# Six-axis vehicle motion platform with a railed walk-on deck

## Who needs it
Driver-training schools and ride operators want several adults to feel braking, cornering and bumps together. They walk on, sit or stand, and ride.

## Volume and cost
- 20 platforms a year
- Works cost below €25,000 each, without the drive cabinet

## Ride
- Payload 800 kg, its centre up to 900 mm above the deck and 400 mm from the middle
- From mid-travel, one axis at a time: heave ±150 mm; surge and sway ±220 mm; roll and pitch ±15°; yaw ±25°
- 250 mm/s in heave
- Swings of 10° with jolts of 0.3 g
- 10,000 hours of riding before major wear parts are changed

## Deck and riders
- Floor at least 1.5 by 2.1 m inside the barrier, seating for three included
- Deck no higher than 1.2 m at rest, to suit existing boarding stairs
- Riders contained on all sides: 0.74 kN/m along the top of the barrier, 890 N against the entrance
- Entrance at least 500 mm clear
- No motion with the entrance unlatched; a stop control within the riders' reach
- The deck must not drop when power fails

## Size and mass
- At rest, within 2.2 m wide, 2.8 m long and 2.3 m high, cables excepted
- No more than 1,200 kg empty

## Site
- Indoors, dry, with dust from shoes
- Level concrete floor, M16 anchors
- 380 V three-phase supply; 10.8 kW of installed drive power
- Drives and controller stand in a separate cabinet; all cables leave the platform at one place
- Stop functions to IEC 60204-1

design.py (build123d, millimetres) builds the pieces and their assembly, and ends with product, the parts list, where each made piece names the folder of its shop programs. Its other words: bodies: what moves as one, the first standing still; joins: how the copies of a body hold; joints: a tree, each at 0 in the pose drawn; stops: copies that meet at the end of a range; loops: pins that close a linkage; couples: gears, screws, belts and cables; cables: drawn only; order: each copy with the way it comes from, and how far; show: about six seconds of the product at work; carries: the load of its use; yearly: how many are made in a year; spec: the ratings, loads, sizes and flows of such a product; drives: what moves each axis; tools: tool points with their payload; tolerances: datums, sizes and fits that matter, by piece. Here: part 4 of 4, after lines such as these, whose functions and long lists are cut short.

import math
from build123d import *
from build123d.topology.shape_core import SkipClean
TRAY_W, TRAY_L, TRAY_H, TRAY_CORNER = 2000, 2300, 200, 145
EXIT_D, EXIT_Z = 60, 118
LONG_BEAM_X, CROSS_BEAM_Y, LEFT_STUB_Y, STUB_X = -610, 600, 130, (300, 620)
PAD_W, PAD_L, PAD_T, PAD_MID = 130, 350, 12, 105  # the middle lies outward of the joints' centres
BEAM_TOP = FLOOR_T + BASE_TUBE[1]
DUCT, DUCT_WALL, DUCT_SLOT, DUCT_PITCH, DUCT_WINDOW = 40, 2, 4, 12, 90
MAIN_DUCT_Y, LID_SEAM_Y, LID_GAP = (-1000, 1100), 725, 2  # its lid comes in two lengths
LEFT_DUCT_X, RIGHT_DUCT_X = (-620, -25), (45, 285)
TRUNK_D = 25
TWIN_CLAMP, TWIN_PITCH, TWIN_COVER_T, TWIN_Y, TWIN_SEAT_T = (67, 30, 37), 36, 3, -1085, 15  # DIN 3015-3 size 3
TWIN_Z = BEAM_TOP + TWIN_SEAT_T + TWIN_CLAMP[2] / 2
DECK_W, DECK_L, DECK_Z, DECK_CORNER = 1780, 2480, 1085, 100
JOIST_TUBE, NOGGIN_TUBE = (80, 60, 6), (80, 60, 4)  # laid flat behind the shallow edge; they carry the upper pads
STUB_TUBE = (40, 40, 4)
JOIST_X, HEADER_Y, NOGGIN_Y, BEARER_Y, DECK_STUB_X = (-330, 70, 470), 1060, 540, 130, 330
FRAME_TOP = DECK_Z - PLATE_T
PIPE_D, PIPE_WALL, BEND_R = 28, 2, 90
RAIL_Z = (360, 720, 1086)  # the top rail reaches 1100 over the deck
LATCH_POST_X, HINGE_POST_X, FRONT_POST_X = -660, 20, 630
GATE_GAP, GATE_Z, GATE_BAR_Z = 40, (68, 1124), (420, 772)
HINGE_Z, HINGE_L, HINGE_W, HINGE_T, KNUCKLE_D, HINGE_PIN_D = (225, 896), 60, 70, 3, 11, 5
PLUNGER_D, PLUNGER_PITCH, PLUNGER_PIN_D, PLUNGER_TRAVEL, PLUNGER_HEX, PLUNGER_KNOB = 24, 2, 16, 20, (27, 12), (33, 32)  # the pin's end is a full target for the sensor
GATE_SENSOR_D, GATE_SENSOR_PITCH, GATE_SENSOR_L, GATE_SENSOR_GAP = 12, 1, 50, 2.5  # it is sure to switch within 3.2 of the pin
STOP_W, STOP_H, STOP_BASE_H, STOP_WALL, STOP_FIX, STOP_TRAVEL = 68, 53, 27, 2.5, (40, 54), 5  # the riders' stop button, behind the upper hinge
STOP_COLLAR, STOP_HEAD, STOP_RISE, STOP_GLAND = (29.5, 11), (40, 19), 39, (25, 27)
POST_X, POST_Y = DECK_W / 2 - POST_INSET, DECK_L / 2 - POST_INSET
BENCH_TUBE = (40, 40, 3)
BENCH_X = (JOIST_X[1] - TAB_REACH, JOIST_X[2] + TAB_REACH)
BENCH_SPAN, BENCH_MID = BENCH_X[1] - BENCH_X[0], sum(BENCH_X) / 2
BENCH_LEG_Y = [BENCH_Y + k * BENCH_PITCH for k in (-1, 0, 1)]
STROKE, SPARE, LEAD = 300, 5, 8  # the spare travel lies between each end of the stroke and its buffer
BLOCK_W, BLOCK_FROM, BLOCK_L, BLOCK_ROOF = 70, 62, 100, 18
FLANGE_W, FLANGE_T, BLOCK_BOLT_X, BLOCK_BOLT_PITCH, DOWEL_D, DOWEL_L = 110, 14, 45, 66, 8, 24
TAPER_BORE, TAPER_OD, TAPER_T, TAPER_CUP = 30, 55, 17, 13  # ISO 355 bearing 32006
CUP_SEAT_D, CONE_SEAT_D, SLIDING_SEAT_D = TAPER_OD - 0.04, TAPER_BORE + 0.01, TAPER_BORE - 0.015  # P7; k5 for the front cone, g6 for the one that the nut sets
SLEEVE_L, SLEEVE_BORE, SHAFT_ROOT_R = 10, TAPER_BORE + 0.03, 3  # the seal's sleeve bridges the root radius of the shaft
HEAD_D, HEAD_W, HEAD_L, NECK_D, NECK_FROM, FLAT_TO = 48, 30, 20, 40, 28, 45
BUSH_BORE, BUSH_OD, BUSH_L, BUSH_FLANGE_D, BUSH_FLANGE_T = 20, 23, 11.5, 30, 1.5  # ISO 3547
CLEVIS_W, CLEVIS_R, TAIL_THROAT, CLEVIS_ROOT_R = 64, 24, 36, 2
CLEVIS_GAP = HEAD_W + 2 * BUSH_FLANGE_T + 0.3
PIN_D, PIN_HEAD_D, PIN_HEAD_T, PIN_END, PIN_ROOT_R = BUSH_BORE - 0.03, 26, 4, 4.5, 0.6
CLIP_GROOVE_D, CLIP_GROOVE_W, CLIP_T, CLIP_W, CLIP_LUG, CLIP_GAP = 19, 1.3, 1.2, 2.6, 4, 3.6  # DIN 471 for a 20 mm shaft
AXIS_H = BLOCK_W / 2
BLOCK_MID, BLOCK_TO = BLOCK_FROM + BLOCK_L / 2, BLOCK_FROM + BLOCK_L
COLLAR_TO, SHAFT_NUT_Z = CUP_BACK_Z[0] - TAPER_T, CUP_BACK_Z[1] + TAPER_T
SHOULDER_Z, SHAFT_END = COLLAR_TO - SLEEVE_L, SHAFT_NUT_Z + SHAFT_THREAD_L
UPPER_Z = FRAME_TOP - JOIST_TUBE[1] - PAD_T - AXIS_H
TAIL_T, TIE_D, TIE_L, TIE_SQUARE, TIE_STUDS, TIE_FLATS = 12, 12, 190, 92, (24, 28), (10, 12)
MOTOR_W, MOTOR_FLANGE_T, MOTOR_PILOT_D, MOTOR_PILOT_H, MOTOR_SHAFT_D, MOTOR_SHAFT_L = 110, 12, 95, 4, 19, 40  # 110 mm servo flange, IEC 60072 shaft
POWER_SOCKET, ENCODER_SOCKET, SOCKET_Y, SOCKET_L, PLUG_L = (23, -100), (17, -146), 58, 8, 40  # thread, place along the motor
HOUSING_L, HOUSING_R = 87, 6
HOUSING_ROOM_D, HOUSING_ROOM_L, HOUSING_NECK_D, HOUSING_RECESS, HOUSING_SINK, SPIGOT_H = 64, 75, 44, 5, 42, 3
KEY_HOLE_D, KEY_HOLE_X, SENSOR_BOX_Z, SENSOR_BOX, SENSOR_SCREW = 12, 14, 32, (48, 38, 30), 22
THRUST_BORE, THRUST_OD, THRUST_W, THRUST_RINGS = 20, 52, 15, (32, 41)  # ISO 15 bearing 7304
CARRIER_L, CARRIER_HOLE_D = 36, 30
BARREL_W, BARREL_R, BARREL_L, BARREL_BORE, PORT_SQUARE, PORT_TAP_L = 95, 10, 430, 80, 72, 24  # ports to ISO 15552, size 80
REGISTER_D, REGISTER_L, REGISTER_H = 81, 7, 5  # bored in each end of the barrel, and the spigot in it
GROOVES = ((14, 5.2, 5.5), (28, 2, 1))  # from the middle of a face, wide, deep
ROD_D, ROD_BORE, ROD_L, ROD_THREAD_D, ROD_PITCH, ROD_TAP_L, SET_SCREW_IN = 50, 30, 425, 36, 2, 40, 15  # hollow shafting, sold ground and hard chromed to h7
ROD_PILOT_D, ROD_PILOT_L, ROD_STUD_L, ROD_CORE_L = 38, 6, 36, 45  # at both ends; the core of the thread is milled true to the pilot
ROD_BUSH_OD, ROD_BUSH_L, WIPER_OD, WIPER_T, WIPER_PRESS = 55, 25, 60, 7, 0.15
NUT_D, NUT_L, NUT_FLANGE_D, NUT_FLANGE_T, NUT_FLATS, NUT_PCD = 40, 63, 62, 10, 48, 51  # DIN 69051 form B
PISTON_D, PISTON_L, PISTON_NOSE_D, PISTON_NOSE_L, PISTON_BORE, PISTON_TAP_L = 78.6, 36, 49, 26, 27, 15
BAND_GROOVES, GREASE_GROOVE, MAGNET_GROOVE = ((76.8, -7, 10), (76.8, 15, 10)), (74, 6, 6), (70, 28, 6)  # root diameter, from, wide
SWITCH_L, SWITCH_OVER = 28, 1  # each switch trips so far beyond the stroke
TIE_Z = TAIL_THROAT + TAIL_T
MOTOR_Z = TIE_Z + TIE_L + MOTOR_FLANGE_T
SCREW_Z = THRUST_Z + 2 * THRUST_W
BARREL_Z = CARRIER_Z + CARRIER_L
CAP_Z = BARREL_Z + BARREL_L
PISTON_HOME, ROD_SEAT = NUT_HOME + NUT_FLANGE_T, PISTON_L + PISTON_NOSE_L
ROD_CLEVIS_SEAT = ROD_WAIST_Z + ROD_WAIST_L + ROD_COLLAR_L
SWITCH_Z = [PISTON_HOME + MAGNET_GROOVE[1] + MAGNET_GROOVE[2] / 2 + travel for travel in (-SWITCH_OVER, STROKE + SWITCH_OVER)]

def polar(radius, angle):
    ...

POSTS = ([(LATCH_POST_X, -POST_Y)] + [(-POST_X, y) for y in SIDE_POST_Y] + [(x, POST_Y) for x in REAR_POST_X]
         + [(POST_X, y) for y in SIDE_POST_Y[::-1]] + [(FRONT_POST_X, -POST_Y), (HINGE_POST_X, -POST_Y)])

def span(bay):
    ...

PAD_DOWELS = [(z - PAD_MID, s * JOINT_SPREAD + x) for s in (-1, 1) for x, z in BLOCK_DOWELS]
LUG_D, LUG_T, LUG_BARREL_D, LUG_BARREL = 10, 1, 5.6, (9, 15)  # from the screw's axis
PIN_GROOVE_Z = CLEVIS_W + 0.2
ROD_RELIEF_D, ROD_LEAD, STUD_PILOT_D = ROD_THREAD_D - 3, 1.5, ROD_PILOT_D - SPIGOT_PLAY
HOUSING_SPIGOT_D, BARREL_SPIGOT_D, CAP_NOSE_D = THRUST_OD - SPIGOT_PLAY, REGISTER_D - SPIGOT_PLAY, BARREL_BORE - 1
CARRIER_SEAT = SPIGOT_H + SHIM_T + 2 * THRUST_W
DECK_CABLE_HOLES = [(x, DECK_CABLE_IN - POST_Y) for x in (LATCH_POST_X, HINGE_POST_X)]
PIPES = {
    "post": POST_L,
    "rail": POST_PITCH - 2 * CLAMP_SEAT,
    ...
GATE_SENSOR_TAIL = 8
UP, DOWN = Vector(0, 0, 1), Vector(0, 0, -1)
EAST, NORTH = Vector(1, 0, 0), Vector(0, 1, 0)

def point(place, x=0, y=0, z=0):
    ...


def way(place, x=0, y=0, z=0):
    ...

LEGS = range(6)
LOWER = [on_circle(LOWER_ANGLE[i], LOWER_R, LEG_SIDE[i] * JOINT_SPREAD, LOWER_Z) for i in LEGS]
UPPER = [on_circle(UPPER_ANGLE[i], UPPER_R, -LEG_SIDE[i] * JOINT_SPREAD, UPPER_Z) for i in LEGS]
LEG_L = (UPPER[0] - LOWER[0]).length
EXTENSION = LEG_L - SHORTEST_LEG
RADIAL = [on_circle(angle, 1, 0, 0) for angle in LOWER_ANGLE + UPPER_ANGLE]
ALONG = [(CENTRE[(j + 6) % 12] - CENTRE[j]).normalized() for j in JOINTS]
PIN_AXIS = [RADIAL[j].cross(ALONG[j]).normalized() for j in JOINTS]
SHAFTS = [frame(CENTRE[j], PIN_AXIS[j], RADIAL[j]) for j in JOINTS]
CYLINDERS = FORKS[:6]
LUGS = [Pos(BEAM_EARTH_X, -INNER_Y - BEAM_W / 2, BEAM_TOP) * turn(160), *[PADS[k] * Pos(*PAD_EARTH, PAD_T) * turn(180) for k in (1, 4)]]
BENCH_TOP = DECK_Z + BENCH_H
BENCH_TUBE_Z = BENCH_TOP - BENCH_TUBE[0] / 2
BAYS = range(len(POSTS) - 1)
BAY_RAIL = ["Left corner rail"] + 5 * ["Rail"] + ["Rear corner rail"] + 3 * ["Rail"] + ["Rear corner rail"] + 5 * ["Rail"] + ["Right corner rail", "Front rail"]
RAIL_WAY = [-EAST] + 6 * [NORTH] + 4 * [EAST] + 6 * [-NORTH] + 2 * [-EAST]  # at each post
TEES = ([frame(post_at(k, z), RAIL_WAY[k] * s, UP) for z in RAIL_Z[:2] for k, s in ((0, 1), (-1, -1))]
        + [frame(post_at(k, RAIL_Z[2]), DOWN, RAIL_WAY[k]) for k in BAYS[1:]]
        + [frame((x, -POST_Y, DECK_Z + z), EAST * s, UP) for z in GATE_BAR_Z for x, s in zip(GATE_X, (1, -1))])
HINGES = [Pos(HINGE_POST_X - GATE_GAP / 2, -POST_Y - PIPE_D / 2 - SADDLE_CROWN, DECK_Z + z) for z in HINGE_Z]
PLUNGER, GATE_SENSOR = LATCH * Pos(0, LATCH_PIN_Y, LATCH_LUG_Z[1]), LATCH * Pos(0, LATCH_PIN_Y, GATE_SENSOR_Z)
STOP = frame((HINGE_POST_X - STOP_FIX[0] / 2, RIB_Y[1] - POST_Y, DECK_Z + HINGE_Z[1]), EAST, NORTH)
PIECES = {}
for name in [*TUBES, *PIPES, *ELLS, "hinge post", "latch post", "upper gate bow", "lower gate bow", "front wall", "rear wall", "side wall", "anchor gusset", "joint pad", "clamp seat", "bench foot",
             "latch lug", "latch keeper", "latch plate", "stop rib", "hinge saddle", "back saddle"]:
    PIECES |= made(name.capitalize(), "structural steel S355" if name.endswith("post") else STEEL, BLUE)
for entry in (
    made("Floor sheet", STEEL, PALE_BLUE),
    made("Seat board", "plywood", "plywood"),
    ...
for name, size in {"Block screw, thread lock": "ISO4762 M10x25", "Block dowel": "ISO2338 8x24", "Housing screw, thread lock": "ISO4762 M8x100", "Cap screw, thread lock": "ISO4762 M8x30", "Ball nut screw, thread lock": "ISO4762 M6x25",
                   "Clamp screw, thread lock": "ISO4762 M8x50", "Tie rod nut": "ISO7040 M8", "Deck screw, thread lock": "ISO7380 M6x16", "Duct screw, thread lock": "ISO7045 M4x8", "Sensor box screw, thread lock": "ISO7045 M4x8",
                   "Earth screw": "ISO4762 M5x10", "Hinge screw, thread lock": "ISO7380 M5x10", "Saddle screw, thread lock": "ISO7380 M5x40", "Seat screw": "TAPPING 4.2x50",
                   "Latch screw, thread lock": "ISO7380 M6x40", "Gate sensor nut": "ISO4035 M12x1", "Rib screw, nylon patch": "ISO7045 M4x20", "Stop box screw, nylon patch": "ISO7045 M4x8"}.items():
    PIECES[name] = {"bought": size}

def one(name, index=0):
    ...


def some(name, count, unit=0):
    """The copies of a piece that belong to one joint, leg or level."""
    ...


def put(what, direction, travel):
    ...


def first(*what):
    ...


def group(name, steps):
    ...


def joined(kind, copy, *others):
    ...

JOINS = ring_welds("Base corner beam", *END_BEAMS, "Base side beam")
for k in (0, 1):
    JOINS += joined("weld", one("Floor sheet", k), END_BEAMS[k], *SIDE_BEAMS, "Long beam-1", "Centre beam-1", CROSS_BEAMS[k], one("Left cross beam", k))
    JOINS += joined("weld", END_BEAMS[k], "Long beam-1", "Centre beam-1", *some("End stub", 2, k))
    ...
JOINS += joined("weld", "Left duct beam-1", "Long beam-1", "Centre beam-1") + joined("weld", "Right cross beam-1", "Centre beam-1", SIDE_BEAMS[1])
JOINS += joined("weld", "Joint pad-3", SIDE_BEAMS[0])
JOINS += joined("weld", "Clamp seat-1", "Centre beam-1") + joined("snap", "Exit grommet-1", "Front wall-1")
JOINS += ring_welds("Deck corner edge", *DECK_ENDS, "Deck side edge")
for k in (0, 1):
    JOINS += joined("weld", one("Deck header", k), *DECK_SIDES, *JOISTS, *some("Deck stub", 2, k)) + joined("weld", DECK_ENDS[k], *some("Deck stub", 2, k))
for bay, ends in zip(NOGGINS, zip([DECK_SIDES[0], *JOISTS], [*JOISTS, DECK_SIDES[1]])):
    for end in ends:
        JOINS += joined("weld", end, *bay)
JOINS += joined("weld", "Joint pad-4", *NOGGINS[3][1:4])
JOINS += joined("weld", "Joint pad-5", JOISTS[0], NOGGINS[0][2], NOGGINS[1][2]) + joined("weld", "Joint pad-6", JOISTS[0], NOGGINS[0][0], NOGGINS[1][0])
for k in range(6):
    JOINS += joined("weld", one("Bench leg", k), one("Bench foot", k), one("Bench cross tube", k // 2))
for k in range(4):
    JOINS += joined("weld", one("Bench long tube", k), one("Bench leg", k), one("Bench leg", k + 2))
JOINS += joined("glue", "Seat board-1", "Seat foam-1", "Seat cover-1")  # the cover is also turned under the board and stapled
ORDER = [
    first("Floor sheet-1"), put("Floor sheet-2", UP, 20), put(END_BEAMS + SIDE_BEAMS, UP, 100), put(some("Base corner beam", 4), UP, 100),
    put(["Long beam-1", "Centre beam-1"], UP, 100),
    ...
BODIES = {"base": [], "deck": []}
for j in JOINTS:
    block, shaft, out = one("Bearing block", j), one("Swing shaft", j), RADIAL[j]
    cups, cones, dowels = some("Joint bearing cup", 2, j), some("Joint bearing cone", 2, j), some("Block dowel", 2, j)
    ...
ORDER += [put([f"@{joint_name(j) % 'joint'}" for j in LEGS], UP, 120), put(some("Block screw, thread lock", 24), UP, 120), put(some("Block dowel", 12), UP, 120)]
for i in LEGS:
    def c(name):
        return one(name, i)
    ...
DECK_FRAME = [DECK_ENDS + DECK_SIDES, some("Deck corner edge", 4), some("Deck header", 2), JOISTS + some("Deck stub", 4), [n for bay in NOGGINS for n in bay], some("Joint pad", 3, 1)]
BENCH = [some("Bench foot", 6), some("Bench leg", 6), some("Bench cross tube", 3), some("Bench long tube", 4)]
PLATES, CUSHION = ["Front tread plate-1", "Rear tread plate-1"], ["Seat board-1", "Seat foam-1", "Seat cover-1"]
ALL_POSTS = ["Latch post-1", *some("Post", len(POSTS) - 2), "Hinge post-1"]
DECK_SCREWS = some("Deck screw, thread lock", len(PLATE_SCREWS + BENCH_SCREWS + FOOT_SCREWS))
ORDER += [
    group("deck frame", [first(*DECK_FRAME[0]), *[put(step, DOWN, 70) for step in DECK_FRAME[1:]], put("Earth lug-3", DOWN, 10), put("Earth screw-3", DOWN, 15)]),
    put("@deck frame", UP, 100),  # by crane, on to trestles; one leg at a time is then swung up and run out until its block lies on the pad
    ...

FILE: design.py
BODIES["deck"] += [n for step in DECK_FRAME + BENCH for n in step] + PLATES + CUSHION + some("Seat screw", 6) + some("Post foot", len(POSTS)) + DECK_SCREWS + ALL_POSTS + ["Earth lug-3", "Earth screw-3"] + some("Deck grommet", 2)
JOINS += joined("snap", PLATES[0], *some("Deck grommet", 2))
for k, post in enumerate(ALL_POSTS):
    JOINS += joined("clamp", one("Post foot", k), post)

# A fitter closes each clamp's two shells round the pipes in place; drawn as one body, the clamps go on level by level
for level in (0, 1):
    clamps = [one("Tee clamp", 2 * level), *some("Cross clamp", len(BAYS) - 1, level), one("Tee clamp", 2 * level + 1)]
    rails = [one(name, level * BAY_RAIL.count(name) + BAY_RAIL[:k].count(name)) for k, name in enumerate(BAY_RAIL)]
    steps = [first(clamps[0])]
    for k in BAYS:
        steps += [put(rails[k], RAIL_WAY[k], 30), put(clamps[k + 1], RAIL_WAY[k + 1], 30)]
        JOINS += joined("clamp", clamps[k], rails[k]) + joined("clamp", clamps[k + 1], rails[k])
    JOINS += [[clamp, post, "clamp"] for clamp, post in zip(clamps, ALL_POSTS)]
    ORDER += [group(f"rail level {level + 1}", steps), put(f"@rail level {level + 1}", UP, RAIL_Z[2] - RAIL_Z[level] + 20)]
    BODIES["deck"] += clamps + rails

TOP_CLAMPS = ["Elbow clamp-1", *[one("Tee clamp", k + 3) for k in BAYS[1:]], "Elbow clamp-2"]  # one on each post
TOP_RAILS = {"Left top rail-1": (0, 1), "Side top rail-1": (1, 6), "Top corner rail-1": (6, 7), "Rear top rail-1": (7, 10), "Top corner rail-2": (10, 11), "Side top rail-2": (11, 16),
             "Right top rail-1": (16, 18)}  # from post, to post
steps = [first(TOP_CLAMPS[0])]
for rail, (start, end) in TOP_RAILS.items():
    JOINS += [[clamp, rail, "clamp"] for clamp in TOP_CLAMPS[start:end + 1]]
    steps += [put(rail, RAIL_WAY[start], 30), *[put(TOP_CLAMPS[k], RAIL_WAY[k], round(math.dist(POSTS[k], POSTS[end])) + 30) for k in range(start + 1, end + 1)]]
ORDER.append(group("top rail", steps))
JOINS += [[clamp, post, "clamp"] for clamp, post in zip(TOP_CLAMPS, ALL_POSTS)]
BODIES["deck"] += TOP_CLAMPS + list(TOP_RAILS)

# The gate's ring is welded, drilled and coated before the clamps' shells are closed round it; drawn as one body, the clamps go on before the lower bow
JOINS += joined("weld", "Upper gate bow-1", "Lower gate bow-1")
GATE_TEES = [one("Tee clamp", len(TEES) - 4 + k) for k in range(4)]
HINGE_LEAVES = [[one("Hinge post leaf", k), one("Hinge gate leaf", k)] for k in (0, 1)]
for k in (0, 1):
    JOINS += [[tee, pipe_name, "clamp"] for tee in GATE_TEES[2 * k:2 * k + 2] for pipe_name in (one("Gate bar", k), "Upper gate bow-1")]
    ORDER.append(group(f"gate bar {k + 1}", [first(one("Gate bar", k)), put(GATE_TEES[2 * k], -EAST, 30), put(GATE_TEES[2 * k + 1], EAST, 30)]))
ORDER += [
    group("gate", [first("Upper gate bow-1"), put("@gate bar 2", DOWN, 520), put("@gate bar 1", DOWN, 160), put("Lower gate bow-1", DOWN, 30)]),
    put("@gate", UP, 1090), put(some("Hinge saddle", 4), -NORTH, 20), put(some("Back saddle", 4), NORTH, 20), put(some("Saddle screw, thread lock", 8), NORTH, 45),
    put(HINGE_LEAVES[0], -NORTH, 20), put(HINGE_LEAVES[1], -NORTH, 20), put(some("Hinge screw, thread lock", 12), -NORTH, 20), put("@top rail", UP, 100),
    put(["Latch keeper-1", "Latch lug-1"], NORTH, 20), put(some("Latch plate", 2), -NORTH, 10), put(some("Latch screw, thread lock", 4), -NORTH, 45),
    put(["Latch plunger body-1", "Latch plunger pin-1"], UP, 60), group("gate sensor", [first("Gate sensor-1"), put("Gate sensor nut-1", UP, 35)]), put("@gate sensor", DOWN, 30),
    put(some("Stop rib", 2), NORTH, 20), put("Stop box-1", NORTH, 20), put(some("Rib screw, nylon patch", 2) + some("Stop box screw, nylon patch", 2), NORTH, 50), put(["Stop lid-1", "Stop button-1"], NORTH, 20),
]
POST_SIDE, GATE_SIDE = [[*some("Hinge saddle", 2, k), *some("Back saddle", 2, k), *some("Saddle screw, thread lock", 4, k), *some("Hinge screw, thread lock", 6, k)] for k in (0, 1)]
BODIES["deck"] += [*some("Hinge post leaf", 2), *POST_SIDE, "Latch keeper-1", "Latch plate-1", *some("Latch screw, thread lock", 2), "Gate sensor-1", "Gate sensor nut-1",
                   *some("Stop rib", 2), "Stop box-1", "Stop lid-1", *some("Rib screw, nylon patch", 2), *some("Stop box screw, nylon patch", 2)]
BODIES["gate"] = ["Upper gate bow-1", "Lower gate bow-1", *some("Gate bar", 2), *GATE_TEES, *some("Hinge gate leaf", 2), *GATE_SIDE,
                  "Latch lug-1", "Latch plate-2", *some("Latch screw, thread lock", 2, 1), "Latch plunger body-1"]
BODIES["latch"], BODIES["stop button"] = ["Latch plunger pin-1"], ["Stop button-1"]


# ---------------------------------------------------------------- motion

def hinge(name, on, moves, at, axis, travel=None, **more):
    return {"name": name, "type": "hinge", "on": on, "moves": moves, "at": list(at), "axis": list(axis), **({"range": travel} if travel else {}), **more}


def slide(name, on, moves, at, axis, travel, **more):
    return hinge(name, on, moves, at, axis, travel, **more) | {"type": "slide"}


MOTOR_TORQUE, MOTOR_PEAK, MOTOR_RPM, EFFICIENCY = 8.6, 22.5, 2000, 0.9
NEWTONS_PER_NM = 2 * math.pi * EFFICIENCY / (LEAD / 1000)
# A ride is rated for a payload whose centre lies within 400 mm of the deck's middle, which takes in a full bench, and at most 900 above it. A leg then carries up to 6.1 kN
# in a ride of 10 degrees (rated 6.1), 9.9 kN with 0.3 g on top, and 10.2 kN at the ends of the strokes, where the controller doesn't dwell (15.5 with 0.3 g, peak 15.9).
# Wherever the riders crowd, a leg bears at most 8.7 kN parked and 14.6 kN in any pose, and its brake holds 18.8. With the load centred a screw lasts 15,000 hours of riding
PAYLOAD = 800
# The controller slows a leg over the last 30 mm of its stroke, so that relay and brake (50 ms, 34 mm from full speed at the rated force) stop it short of a buffer.
# A leg that still leaves its stroke at full speed and rated force presses the buffer in by 10 mm, with 17 kN in the screw (rated 29).
# The passive hinges don't turn all round: the six strokes bound them. With the buffers pressed solid a leg asks, from square to its pad, 44 degrees of lower swing,
# 47 of lower tilt, 76 of upper swing and 40 of upper tilt, and runs free to all of them; they are listed without a range
AXES, LOOPS, COUPLES, DRIVES = [], [], [], []
for i in LEGS:
    n, j = i + 1, i + 6
    AXES += [
        hinge(f"lower swing {n}", "base", f"lower shaft {n}", LOWER[i], RADIAL[i]),
        hinge(f"lower tilt {n}", f"lower shaft {n}", f"cylinder {n}", LOWER[i], PIN_AXIS[i]),
        {"name": f"leg {n}", "type": "turn-slide", "on": f"cylinder {n}", "moves": f"rod {n}", "at": list(point(CYLINDERS[i], z=CAP_Z)), "axis": list(ALONG[i]),
         "range": [-EXTENSION, STROKE - EXTENSION]},
        hinge(f"motor {n}", f"cylinder {n}", f"screw {n}", point(CYLINDERS[i], z=SCREW_Z), ALONG[i]),
    ]
    if i:  # the first leg carries the deck; each of the others closes a loop through the two bushes of its upper pin
        AXES.append(hinge(f"upper swing {n}", "deck", f"upper shaft {n}", UPPER[i], RADIAL[j]))
        LOOPS += [{"between": [f"rod {n}", f"upper shaft {n}"], "at": list(point(SHAFTS[j], x=s * HEAD_W / 2)), "axis": list(PIN_AXIS[j])} for s in (-1, 1)]
    else:
        AXES += [hinge(f"upper tilt {n}", f"rod {n}", f"upper shaft {n}", UPPER[i], PIN_AXIS[j]), hinge(f"upper swing {n}", f"upper shaft {n}", "deck", UPPER[i], RADIAL[j])]
    COUPLES.append({"follows": f"motor {n}", "drive": f"leg {n}.slide", "ratio": -360 / LEAD, "between": [one("Ball screw", i), one("Ball nut", i)], "unit": True})  # the rod's twist adds up to 0.7 mm, which the controller corrects
    DRIVES.append({"joint": f"leg {n}.slide", "by": [one("Servo motor stator", i), one("Servo motor rotor", i)], "rated": round(MOTOR_TORQUE * NEWTONS_PER_NM, -1),
                   "peak": round(MOTOR_PEAK * NEWTONS_PER_NM, -2), "speed": round(MOTOR_RPM * LEAD / 60), "brake": True})
AXES += [
    hinge("gate", "deck", "gate", point(HINGES[0], y=-KNUCKLE_D / 2), UP, [0, 177], after={"latch": PLUNGER_TRAVEL}, holds_by=["Latch plunger pin-1", "Latch keeper-1"]),  # from the keeper until the hinges fold shut
    slide("latch", "gate", "latch", PLUNGER.position, UP, [0, PLUNGER_TRAVEL], holds_by="hand"),  # the plunger's own spring pushes it back down
    slide("stop button", "deck", "stop button", point(STOP, z=STOP_H), -NORTH, [0, STOP_TRAVEL], holds_by="hand"),  # it stays in until it is turned
]


RIDE_Z = 140  # the deck rises so far to bring the legs to the middle of their stroke


def pose(seconds, x=0, y=0, z=RIDE_Z, roll=0, pitch=0, yaw=0):
    """The six leg strokes that carry the deck to a pose."""
    move = Pos(x, y, UPPER_Z + z) * Rot(pitch, roll, yaw) * Pos(0, 0, -UPPER_Z)
    return {"move": {f"leg {i + 1}.slide": round((point(move, *UPPER[i]) - LOWER[i]).length - LEG_L, 1) for i in LEGS}, "seconds": seconds}


SHOW = [pose(0.4, z=-25), pose(1.3, z=215), pose(1.2, y=-80, pitch=10), pose(1.1, x=100, roll=-10), pose(1.1, x=-60, roll=8, pitch=-6), pose(1, yaw=14), pose(1.2, z=0)]


# ---------------------------------------------------------------- cables

POWER_D, ENCODER_D, SENSOR_D, LEAD_D, SAFETY_D, TIE_CORD_D, TIE_TAIL = 9, 6, 4, 3, 6, 2, 60
WRAP_Y = TWIN_Y + TWIN_CLAMP[1] / 2  # here the cables enter the two wrapped bundles, in which they run unbroken to the cabinet
TRUNK_KNEE, TRUNK_WAY = Vector(-50, -1220, 95), Vector(-0.7, -0.5, -0.5).normalized()  # where the two bundles are tied outside the tray
TRUNK_ACROSS = UP.cross(TRUNK_WAY).normalized()
LOOP_R, DUCT_BEND_R, OUTSIDE_LANE = 36, 30, 21
SIGNAL_LOOP, POWER_LOOPS = (110, 0), ((120, 0), (120, 0), (380, 35), (120, 0), (140, 0), (160, -43))  # how far a loop hangs out, and how far it is turned
POWER_LANES, ENCODER_LANES, SENSOR_LANES = ((-13.2, 0), (-4, 0)), ((3.7, 0), (9.9, 0)), ((15.3, -2.2), (15.3, 2.2))  # across a duct and up, for the two legs of a station
LAYER_Z = [BEAM_TOP + z for z in (29.5, 10.5, 20)]  # each station's cables lie in a layer of their own
BRANCHES = [(RIGHT_DUCT_X[1], -CROSS_BEAM_Y, 1, -1), (RIGHT_DUCT_X[1], CROSS_BEAM_Y, -1, 1), (LEFT_DUCT_X[0], 0, 1, 1)]  # mouth; hand of the lanes in the branch and in the main duct


def via(body, place, direction):
    return [body, [round(v, 2) for v in place], [round(v, 4) for v in Vector(direction).normalized()]]


def on_leg(i, place, direction):
    return via(f"cylinder {i + 1}", point(CYLINDERS[i], *place), way(CYLINDERS[i], *direction))


def arc_chord(start, end):
    """From one end of a bend to the other, for the directions of the cable at its ends."""
    return (start + end).normalized() * LOOP_R * (end - start).length


def two_bends(start, heading, end, arrival):
    """A bend, a straight and a bend: the place and direction in the middle of each."""
    line = (end - start).normalized()
    for _ in range(60):
        line = (line * 4 + (end - arc_chord(line, arrival) - start - arc_chord(heading, line)).normalized()).normalized()
    out, back = (heading + line).normalized(), (line + arrival).normalized()
    return [(start + arc_chord(heading, out), out), ((start + arc_chord(heading, line) + end - arc_chord(line, arrival)) / 2, line), (end - arc_chord(back, arrival), back)]


def slack_loop(i, plug_end, mouth, inward, reach, angle):
    """The loose hairpin from a cylinder out over the tray and back into the open end of its duct."""
    start, heading = point(CYLINDERS[i], *plug_end), way(CYLINDERS[i], y=-1)
    belly = Vector(start.X, start.Y, mouth.Z + LOOP_R) + Vector(heading.X, heading.Y).normalized().rotate(Axis.Z, angle) * reach
    return [via(f"cylinder {i + 1}", start, heading), *[via("base", *place) for place in [(belly, DOWN), *two_bends(belly, DOWN, mouth, inward), (mouth, inward)]]]


def to_bundle(i, plug_end, lanes, signal):
    """Power stays in the main duct; signal cables leave it by a window and run beside it."""
    (mouth_x, branch_y, hand, main_hand), (lane, rise) = BRANCHES[i // 2], lanes[i % 2]
    inward, y, z = EAST * -math.copysign(1, mouth_x), branch_y + hand * lane, LAYER_Z[i // 2] + rise
    last_x = main_hand * (lane + OUTSIDE_LANE * signal)
    x = lane if branch_y > 0 else last_x
    route = slack_loop(i, plug_end, Vector(mouth_x, y, z), inward, *(SIGNAL_LOOP if signal else POWER_LOOPS[i]))
    route += [via("base", (x - inward.X * DUCT_BEND_R, y, z), inward), via("base", (x, y - DUCT_BEND_R, z), -NORTH)]
    if x != last_x:
        route += [via("base", (x, DUCT_WINDOW / 2 - 10, z), -NORTH), via("base", (last_x, 10 - DUCT_WINDOW / 2, z), -NORTH)]
    bundle = math.copysign(TWIN_PITCH / 2, last_x)
    return route + [via("base", (last_x, MAIN_DUCT_Y[0], z), -NORTH), via("base", (bundle + (last_x - bundle) * 0.4, WRAP_Y, TWIN_Z + (z - LAYER_Z[2]) * 0.55), -NORTH)]


def cable(d, finish, route):
    return {"d": d, "finish": finish, "through": route}


def leg_cables(i):
    plug_y, box_z, beside = -SOCKET_Y - PLUG_L, MOTOR_Z + SENSOR_BOX_Z, 19
    power, encoder = (0, plug_y, MOTOR_Z + POWER_SOCKET[1]), (0, plug_y, MOTOR_Z + ENCODER_SOCKET[1])
    box_y, slot_y = -(MOTOR_W + SENSOR_BOX[2]) / 2, 3 - BARREL_W / 2
    from_box = [on_leg(i, (beside, box_y, box_z - SENSOR_BOX[1] / 2), (0, 0, -1)), on_leg(i, (beside, box_y, power[2] + box_y - plug_y), (0, 0, -1))]
    leads = [[on_leg(i, (x, slot_y, z), (0, 0, -1)) for z in sorted({switch_z - SWITCH_L / 2, SWITCH_Z[0] - SWITCH_L / 2}, reverse=True)]
             + [on_leg(i, (x, slot_y - 7, BARREL_Z), (0, -0.3, -1)), on_leg(i, (x, box_y, box_z + SENSOR_BOX[1] / 2), (0, 0, -1))]
             for x, switch_z in zip((-GROOVES[0][0], GROOVES[0][0]), SWITCH_Z)]
    return [cable(POWER_D, "#e8643c rubber", to_bundle(i, power, POWER_LANES, False)), cable(ENCODER_D, "#3c5a4c rubber", to_bundle(i, encoder, ENCODER_LANES, True)),
            cable(SENSOR_D, "black rubber", from_box + to_bundle(i, (beside, *power[1:]), SENSOR_LANES, True)), *[cable(LEAD_D, "black rubber", lead) for lead in leads]]


def trunk(side):
    """A wrapped bundle from its clamp through the grommet, and along the floor to the cabinet."""
    x, wall = side * (TRUNK_D / 2 + 0.2), -TRAY_L / 2
    return cable(TRUNK_D, "black rubber", [
        *[via("base", (side * TWIN_PITCH / 2, y, TWIN_Z), -NORTH) for y in (WRAP_Y, WRAP_Y - TWIN_CLAMP[1])], via("base", (x, wall - 5, EXIT_Z), -NORTH),
        via("base", TRUNK_KNEE + TRUNK_ACROSS * x, TRUNK_WAY), via("base", (-260, wall - 130 - x, TRUNK_D / 2), (-1, 0, 0))])


def cable_tie(centre, out, up, wide, high):
    """A nylon tie round a bundle, with its tail left on."""
    route = [(up * high, -out), (out * -wide, -up), (up * -high, out), (out * wide, up), (out * (wide + 8) + up * 8, out), (out * (wide + TIE_TAIL), out - up * 0.3)]
    return cable(TIE_CORD_D, "white plastic", [via("base", centre + offset, direction) for offset, direction in route])


CABLE_TIES = [cable_tie(TRUNK_KNEE, TRUNK_ACROSS, TRUNK_WAY.cross(TRUNK_ACROSS), TRUNK_D + 2, TRUNK_D / 2 + 4)]
CABLE_TIES += [cable_tie(Vector(31, y, LAYER_Z[2]), EAST, UP, 11, 16) for y in (-220, -800, -985)]
CABLE_TIES += [cable_tie(Vector(-31, y, LAYER_Z[0]), -EAST, UP, 9.5, 8) for y in (-845, -975)]
BELT_Y, BELT_Z = BENCH_LEG_Y[0] + 60, BENCH_TUBE_Z - BENCH_TUBE[0] / 2
SEAT_STRAP = cable(8, "black plastic", [via("deck", (BENCH_X[0], BELT_Y, BELT_Z), (1, 0, -0.4)), via("deck", (BENCH_X[0] + 100, BELT_Y, BELT_Z - 12), EAST),
                                        via("deck", (BENCH_MID + 60, BELT_Y, BENCH_TOP), (1, 0, 0.5))])  # the slack strap under the seat
EARTH_D, EARTH_LEG, EARTH_LOOP = 4, 3, (45, -90, 110)  # the loop beside the lower lug lets the leg swing
COIL_AT, COIL_R, COIL_Z, COIL_CLOSED_L = (-20, 68), 14, (660, 900), 168  # polyurethane spiral cable, which stretches to four times its closed length


def at_lug(body, k, sense):
    return via(body, point(LUGS[k], LUG_BARREL[1], 0, LUG_BARREL_D / 2), way(LUGS[k], x=sense))


def spiral(i, d, x, y):
    """A coiled length beside the rod of a leg, which takes up the stroke."""
    turns = COIL_CLOSED_L // d
    leg, quarters, climb, route = CYLINDERS[i], 4 * turns, span(COIL_Z) / turns / (2 * math.pi), []
    for k in range(quarters + 1):
        dx, dy = polar(COIL_R, 90 * (k - 1))
        body = f"{'cylinder' if 2 * k < quarters else 'rod'} {i + 1}"
        route.append(via(body, point(leg, x + dx, y + dy, COIL_Z[0] + span(COIL_Z) * k / quarters), way(leg, -dy, dx, climb)))
    return route


def backward(route):
    return [[body, place, [-v for v in direction]] for body, place, direction in route[::-1]]


def deck_earth():
    """From the lower pad up the back of a leg; the ties that hold it to the leg and to the upper pad are not drawn"""
    route = [at_lug("base", 1, 1), via("base", point(LUGS[1], *EARTH_LOOP), UP), *[on_leg(EARTH_LEG, (COIL_AT[0], MOTOR_W / 2 + EARTH_D, z), (0, 0, 1)) for z in (TIE_L, COIL_Z[0] - 60)]]
    return route + spiral(EARTH_LEG, EARTH_D, *COIL_AT) + [via("deck", point(LUGS[2], 55, 0, 40), UP), at_lug("deck", 2, -1)]


# The gate sensor's cable and the safety cable are clipped to the backs of the gate posts and under the deck
SAFETY_LEG, SAFETY_AT, SAFETY_LANES, SAFETY_RUN_X, POST_LANE_Y = 2, (72, -32), 2 * [(ENCODER_LANES[0][0], LAYER_Z[0] - LAYER_Z[1])], 740, PIPE_D / 2 + 13 - POST_Y
GLAND_END = point(STOP, 0, STOP_W / 2 + STOP_GLAND[1], STOP_BASE_H / 2)


def down_post(start, x):
    """From a point high on a gate post, down its back and through the grommet behind its foot."""
    places = [start, (x, POST_LANE_Y, start.Z - 80), (x, POST_LANE_Y, DECK_Z + 100), (x, DECK_CABLE_HOLES[0][1], DECK_Z + 15), (x, DECK_CABLE_HOLES[0][1], FRAME_TOP - 15)]
    return [via("deck", place, DOWN) for place in places]


def gate_sensor_cable():
    beside, under = -(SAFETY_D + SENSOR_D) / 2, (DECK_CABLE_HOLES[0][1], FRAME_TOP - STUB_TUBE[1] - SENSOR_D)
    return [*down_post(point(GATE_SENSOR, z=-GATE_SENSOR_L - GATE_SENSOR_TAIL), LATCH_POST_X), *[via("deck", (x, *under), EAST) for x in (LATCH_POST_X + 30, HINGE_POST_X - 35)],
            *backward(down_post(GLAND_END + EAST * (beside + 2), HINGE_POST_X + beside + 2))]


def safety_cable():
    """From the stop box under the deck to the top of a rear leg, down the leg and along the ducts."""
    (x, y), z = SAFETY_AT, FRAME_TOP - JOIST_TUBE[1] - SAFETY_D
    plug_end = (MOTOR_W / 2 + SAFETY_D, -SOCKET_Y - PLUG_L, MOTOR_Z + POWER_SOCKET[1])
    deck = [*down_post(GLAND_END + EAST * 2, HINGE_POST_X + 2), *[via("deck", (HINGE_POST_X + 2, y, z), NORTH) for y in (-HEADER_Y - 40, -HEADER_Y + 40)],
            *[via("deck", (SAFETY_RUN_X, y, z), NORTH) for y in (-NOGGIN_Y - 40, -BEARER_Y)], via("deck", (SAFETY_RUN_X - 40, 0, UPPER_Z - 80), (-1, 0.5, -1))]
    leg = [on_leg(SAFETY_LEG, (plug_end[0], y, height), (0, 0, -1)) for height in (COIL_Z[0] - 70, plug_end[2] + 40)]
    return deck + backward(spiral(SAFETY_LEG, SAFETY_D, x, y)) + leg + to_bundle(SAFETY_LEG, plug_end, SAFETY_LANES, True)


TRAY_EARTH = [via("base", (TWIN_PITCH / 2 + 5, WRAP_Y, TWIN_Z + 8), NORTH), via("base", (70, WRAP_Y + 25, TWIN_Z + 8), EAST), at_lug("base", 0, -1)]
CABLES = [c for i in LEGS for c in leg_cables(i)] + [trunk(-1), trunk(1), *[cable(EARTH_D, "#6f9f3c rubber", route) for route in (TRAY_EARTH, deck_earth())]]
CABLES += [cable(SENSOR_D, "black rubber", gate_sensor_cable()), cable(SAFETY_D, "black rubber", safety_cable())]
CABLES += [*CABLE_TIES, SEAT_STRAP]


def toleranced(seat, *fits, faces=(), track=None, **more):
    """A point on the face that the piece seats on, its fits as (point on the axis, diameter, class or band), and the plane faces that lie within 0.05 of their place.
    A track is a running face, as (point on its skin, class), on which the fits are clocked."""
    features = [{"at": list(at), "d": d, "size": size, "ra": 0.8, **more} for at, d, size in fits] + [{"at": list(at), "place": 0.05} for at in faces]
    tracks = [{"at": list(track[0]), "size": track[1], "ra": 0.4}] if track else []
    return {"general": "ISO 2768-mK", "datums": [list(seat)] + [entry["at"] for entry in tracks], "features": tracks + features}


def clevis_tolerances(seat, *fits):
    cheeks = [(s * x / 2, 0, -CLEVIS_R + 6) for s in (-1, 1) for x in (CLEVIS_W, CLEVIS_GAP)]
    return toleranced(seat, *[((s * (CLEVIS_W + CLEVIS_GAP) / 4, 0, 0), BUSH_BORE, "H7") for s in (-1, 1)], *fits, faces=cheeks)


BARREL_FACE = (BARREL_W / 2 - 3, 0, 0)

TOLERANCES = {
    "Bearing block": toleranced((0, -AXIS_H, BLOCK_MID), *[((0, 0, z), CUP_SEAT_D, "JS7") for z in (BLOCK_FROM + TAPER_T, BLOCK_TO - TAPER_T)], position=0.03),
    "Joint pad": toleranced((0, 0, PAD_T), *[((x, y, PAD_T / 2), DOWEL_D, "H7") for x, y in PAD_DOWELS]),
    "Swing shaft": toleranced((NECK_D / 2 - 1, 0, SHOULDER_Z), ((0, 0, COLLAR_TO + TAPER_T / 2), CONE_SEAT_D, "js5"), ((0, 0, SHAFT_NUT_Z - TAPER_T / 2), SLIDING_SEAT_D, "js6"), ((0, 0, 0), BUSH_OD, "H7"),
                              faces=[(s * HEAD_W / 2, 0, HEAD_L) for s in (-1, 1)]),
    "Seal sleeve": toleranced((NECK_D / 2 - 1, 0, 0), ((0, 0, SLEEVE_L / 2), SLEEVE_BORE, "H8"), ((0, 0, SLEEVE_L / 2), NECK_D, "h9")),
    "Tilt pin": toleranced((PIN_HEAD_D / 2 - 1, 0, 0), ((0, 0, CLEVIS_W / 2), PIN_D, "js6"), faces=[((PIN_D + CLIP_GROOVE_D) / 4, 0, PIN_GROOVE_Z)]),
    "Tail clevis": clevis_tolerances((0, 0, TIE_Z)),
    "Rod clevis": clevis_tolerances((ROD_PILOT_D / 2 + 3, 0, ROD_CLEVIS_SEAT), ((0, 0, ROD_CLEVIS_SEAT + ROD_PILOT_L / 2), STUD_PILOT_D, "js7")),
    "Coupling housing": toleranced((MOTOR_W / 2 - 3, 0, 0), ((0, 0, HOUSING_RECESS / 2), MOTOR_PILOT_D, "H7"), ((0, 0, HOUSING_L + SPIGOT_H / 2), HOUSING_SPIGOT_D, "js7"), position=0.04),
    "Bearing housing": toleranced(BARREL_FACE, ((0, 0, CARRIER_SEAT / 2), THRUST_OD, "H7"), ((0, 0, CARRIER_L + REGISTER_H / 2), BARREL_SPIGOT_D, "js7"), position=0.03),
    "Barrel": toleranced(BARREL_FACE, *[((0, 0, z), REGISTER_D, "H7") for z in (REGISTER_L / 2, BARREL_L - REGISTER_L / 2)], track=((0, BARREL_BORE / 2, BARREL_L / 2), "H8"), position=0.05),
    "Front cap": toleranced(BARREL_FACE, ((0, 0, 0), ROD_BUSH_OD, "H7"), ((0, 0, -REGISTER_H / 2), BARREL_SPIGOT_D, "js7"), position=0.03),
    "Piston": toleranced((0, -NUT_PCD / 2, 0), ((0, 0, PISTON_L / 2), NUT_D, "H7"), ((0, 0, ROD_SEAT + ROD_PILOT_L / 2), STUD_PILOT_D, "js7"),
                         *[((0, 0, start + wide / 2), root, "h8") for root, start, wide in BAND_GROOVES], position=0.03),
    "Piston rod": toleranced((ROD_PILOT_D / 2 + 3, 0, 0), *[((0, 0, z), ROD_PILOT_D, "H7") for z in (ROD_PILOT_L / 2, ROD_L - ROD_PILOT_L / 2)],
                             track=((0, ROD_D / 2, ROD_L / 2), "h7"), position=0.05),
    "together": [["Bearing block", "Joint pad"]],
}

product = {
    "name": "Six-DOF vehicle motion simulator platform (hexapod robot)",
    "yearly": 20,
    "pieces": PIECES,
    "bodies": BODIES,
    "joins": JOINS,
    "joints": AXES,
    "stops": [{"joint": "gate", "at": 0, "between": ["Upper gate bow-1", "Latch keeper-1"]}],
    "loops": LOOPS,
    "couples": COUPLES,
    "drives": DRIVES,
    "tools": [{"on": "Front tread plate-1", "at": [0, -1, DECK_Z], "payload_kg": PAYLOAD}],
    "tolerances": TOLERANCES,
    "carries": [{"on": PLATES, "newtons": round(PAYLOAD * 9.81, -1)}, {"on": ["Seat cover-1"], "newtons": 3000},
                {"on": ["Side top rail-1"], "newtons": round(0.74 * PIPES["side top rail"], -1), "way": [-1, 0, 0]},  # a barrier's 0.74 kN a metre
                {"on": ["Gate bar-2"], "newtons": 890, "way": [0, -1, 0]}],  # a rider who falls against the gate
    # The drives and the controller stand in a cabinet of their own. The cables run to it unbroken in two wrapped bundles, and their plugs pass the grommet one by one
    # - Mains: 380 V three phase, 15 kVA, by isolator, 32 A breaker, filter, an on-line UPS for two minutes, and two contactors. On a power cut the deck is brought down and parked.
    # - Earth: a core of each power cable to its motor and cylinder; 4 mm2 in the right bundle to the tray's own screw, and from the tray up the fourth leg to the deck's.
    # - Motors 1 to 6: one servo drive each (220 V from a transformer, 16 A breaker, 8.5 A rated, 23 A for 3 s, braking resistor); orange cable 4 x 1.5 + 2 x 0.5 mm2, M23 plug.
    # - 24 V 15 A supply with its own battery: brakes 1 to 6 (1.2 A each, the 0.5 mm2 pair of the orange cable, one relay output on each drive), limit switches, gate sensor,
    #   safety relay, controller. Each branch has a fuse of its own: 2 A for a brake, 1 A for the limit switches of a leg, 1 A for the gate sensor, 4 A each for safety relay and controller.
    # - The controller weighs the payload and finds its centre from the six motor currents: it doesn't lift off outside the rated load, and parks the deck if the riders crowd to one side.
    # - 5 V 0.2 A from each drive: its encoder and the motor's thermal protector, by the green cable of four shielded pairs, M17 plug.
    # - Two limit switches on each barrel: leads to the sensor box, then the black 4 x 0.25 mm2 cable to the two travel inputs of that leg's drive, which stops the leg.
    # - Gate sensor (on only while the latch pin is down in its keeper): 4 x 0.25 mm2 to the stop box. From there the black 8 x 0.25 mm2 safety cable takes it, and the two
    #   contacts of the riders' stop button, down the third leg to the safety relay.
    # - The cabinet's stop button, the riders' button and the gate sensor each open the two-channel safety relay for a stop of category 1 (IEC 60204-1): its instant contacts
    #   make the drives ramp down together in 0.2 s (0.3 g at the deck at most), and the brakes close at rest; its delayed contacts drop both contactors and the brakes' supply after 0.5 s.
    # - The way down: a key switch and a hold-to-run button at the cabinet bridge the riders' button and the gate sensor, and lower the deck level at 20 mm/s. With a drive dead,
    #   a hold-to-run button for each leg frees its brake from the battery, and the leg sinks against its shorted windings.
    # - The safety relay is reset at the cabinet. The legs are open: a fence keeps people 1 m away.
    "cables": CABLES,
    "order": ORDER,
    "show": SHOW,
    "spec": {"grams": 1009000,
             "size": [TRAY_W, DECK_L, DECK_Z + GATE_Z[1] + PIPE_D / 2], "volts": 380, "watts": 10800},
}
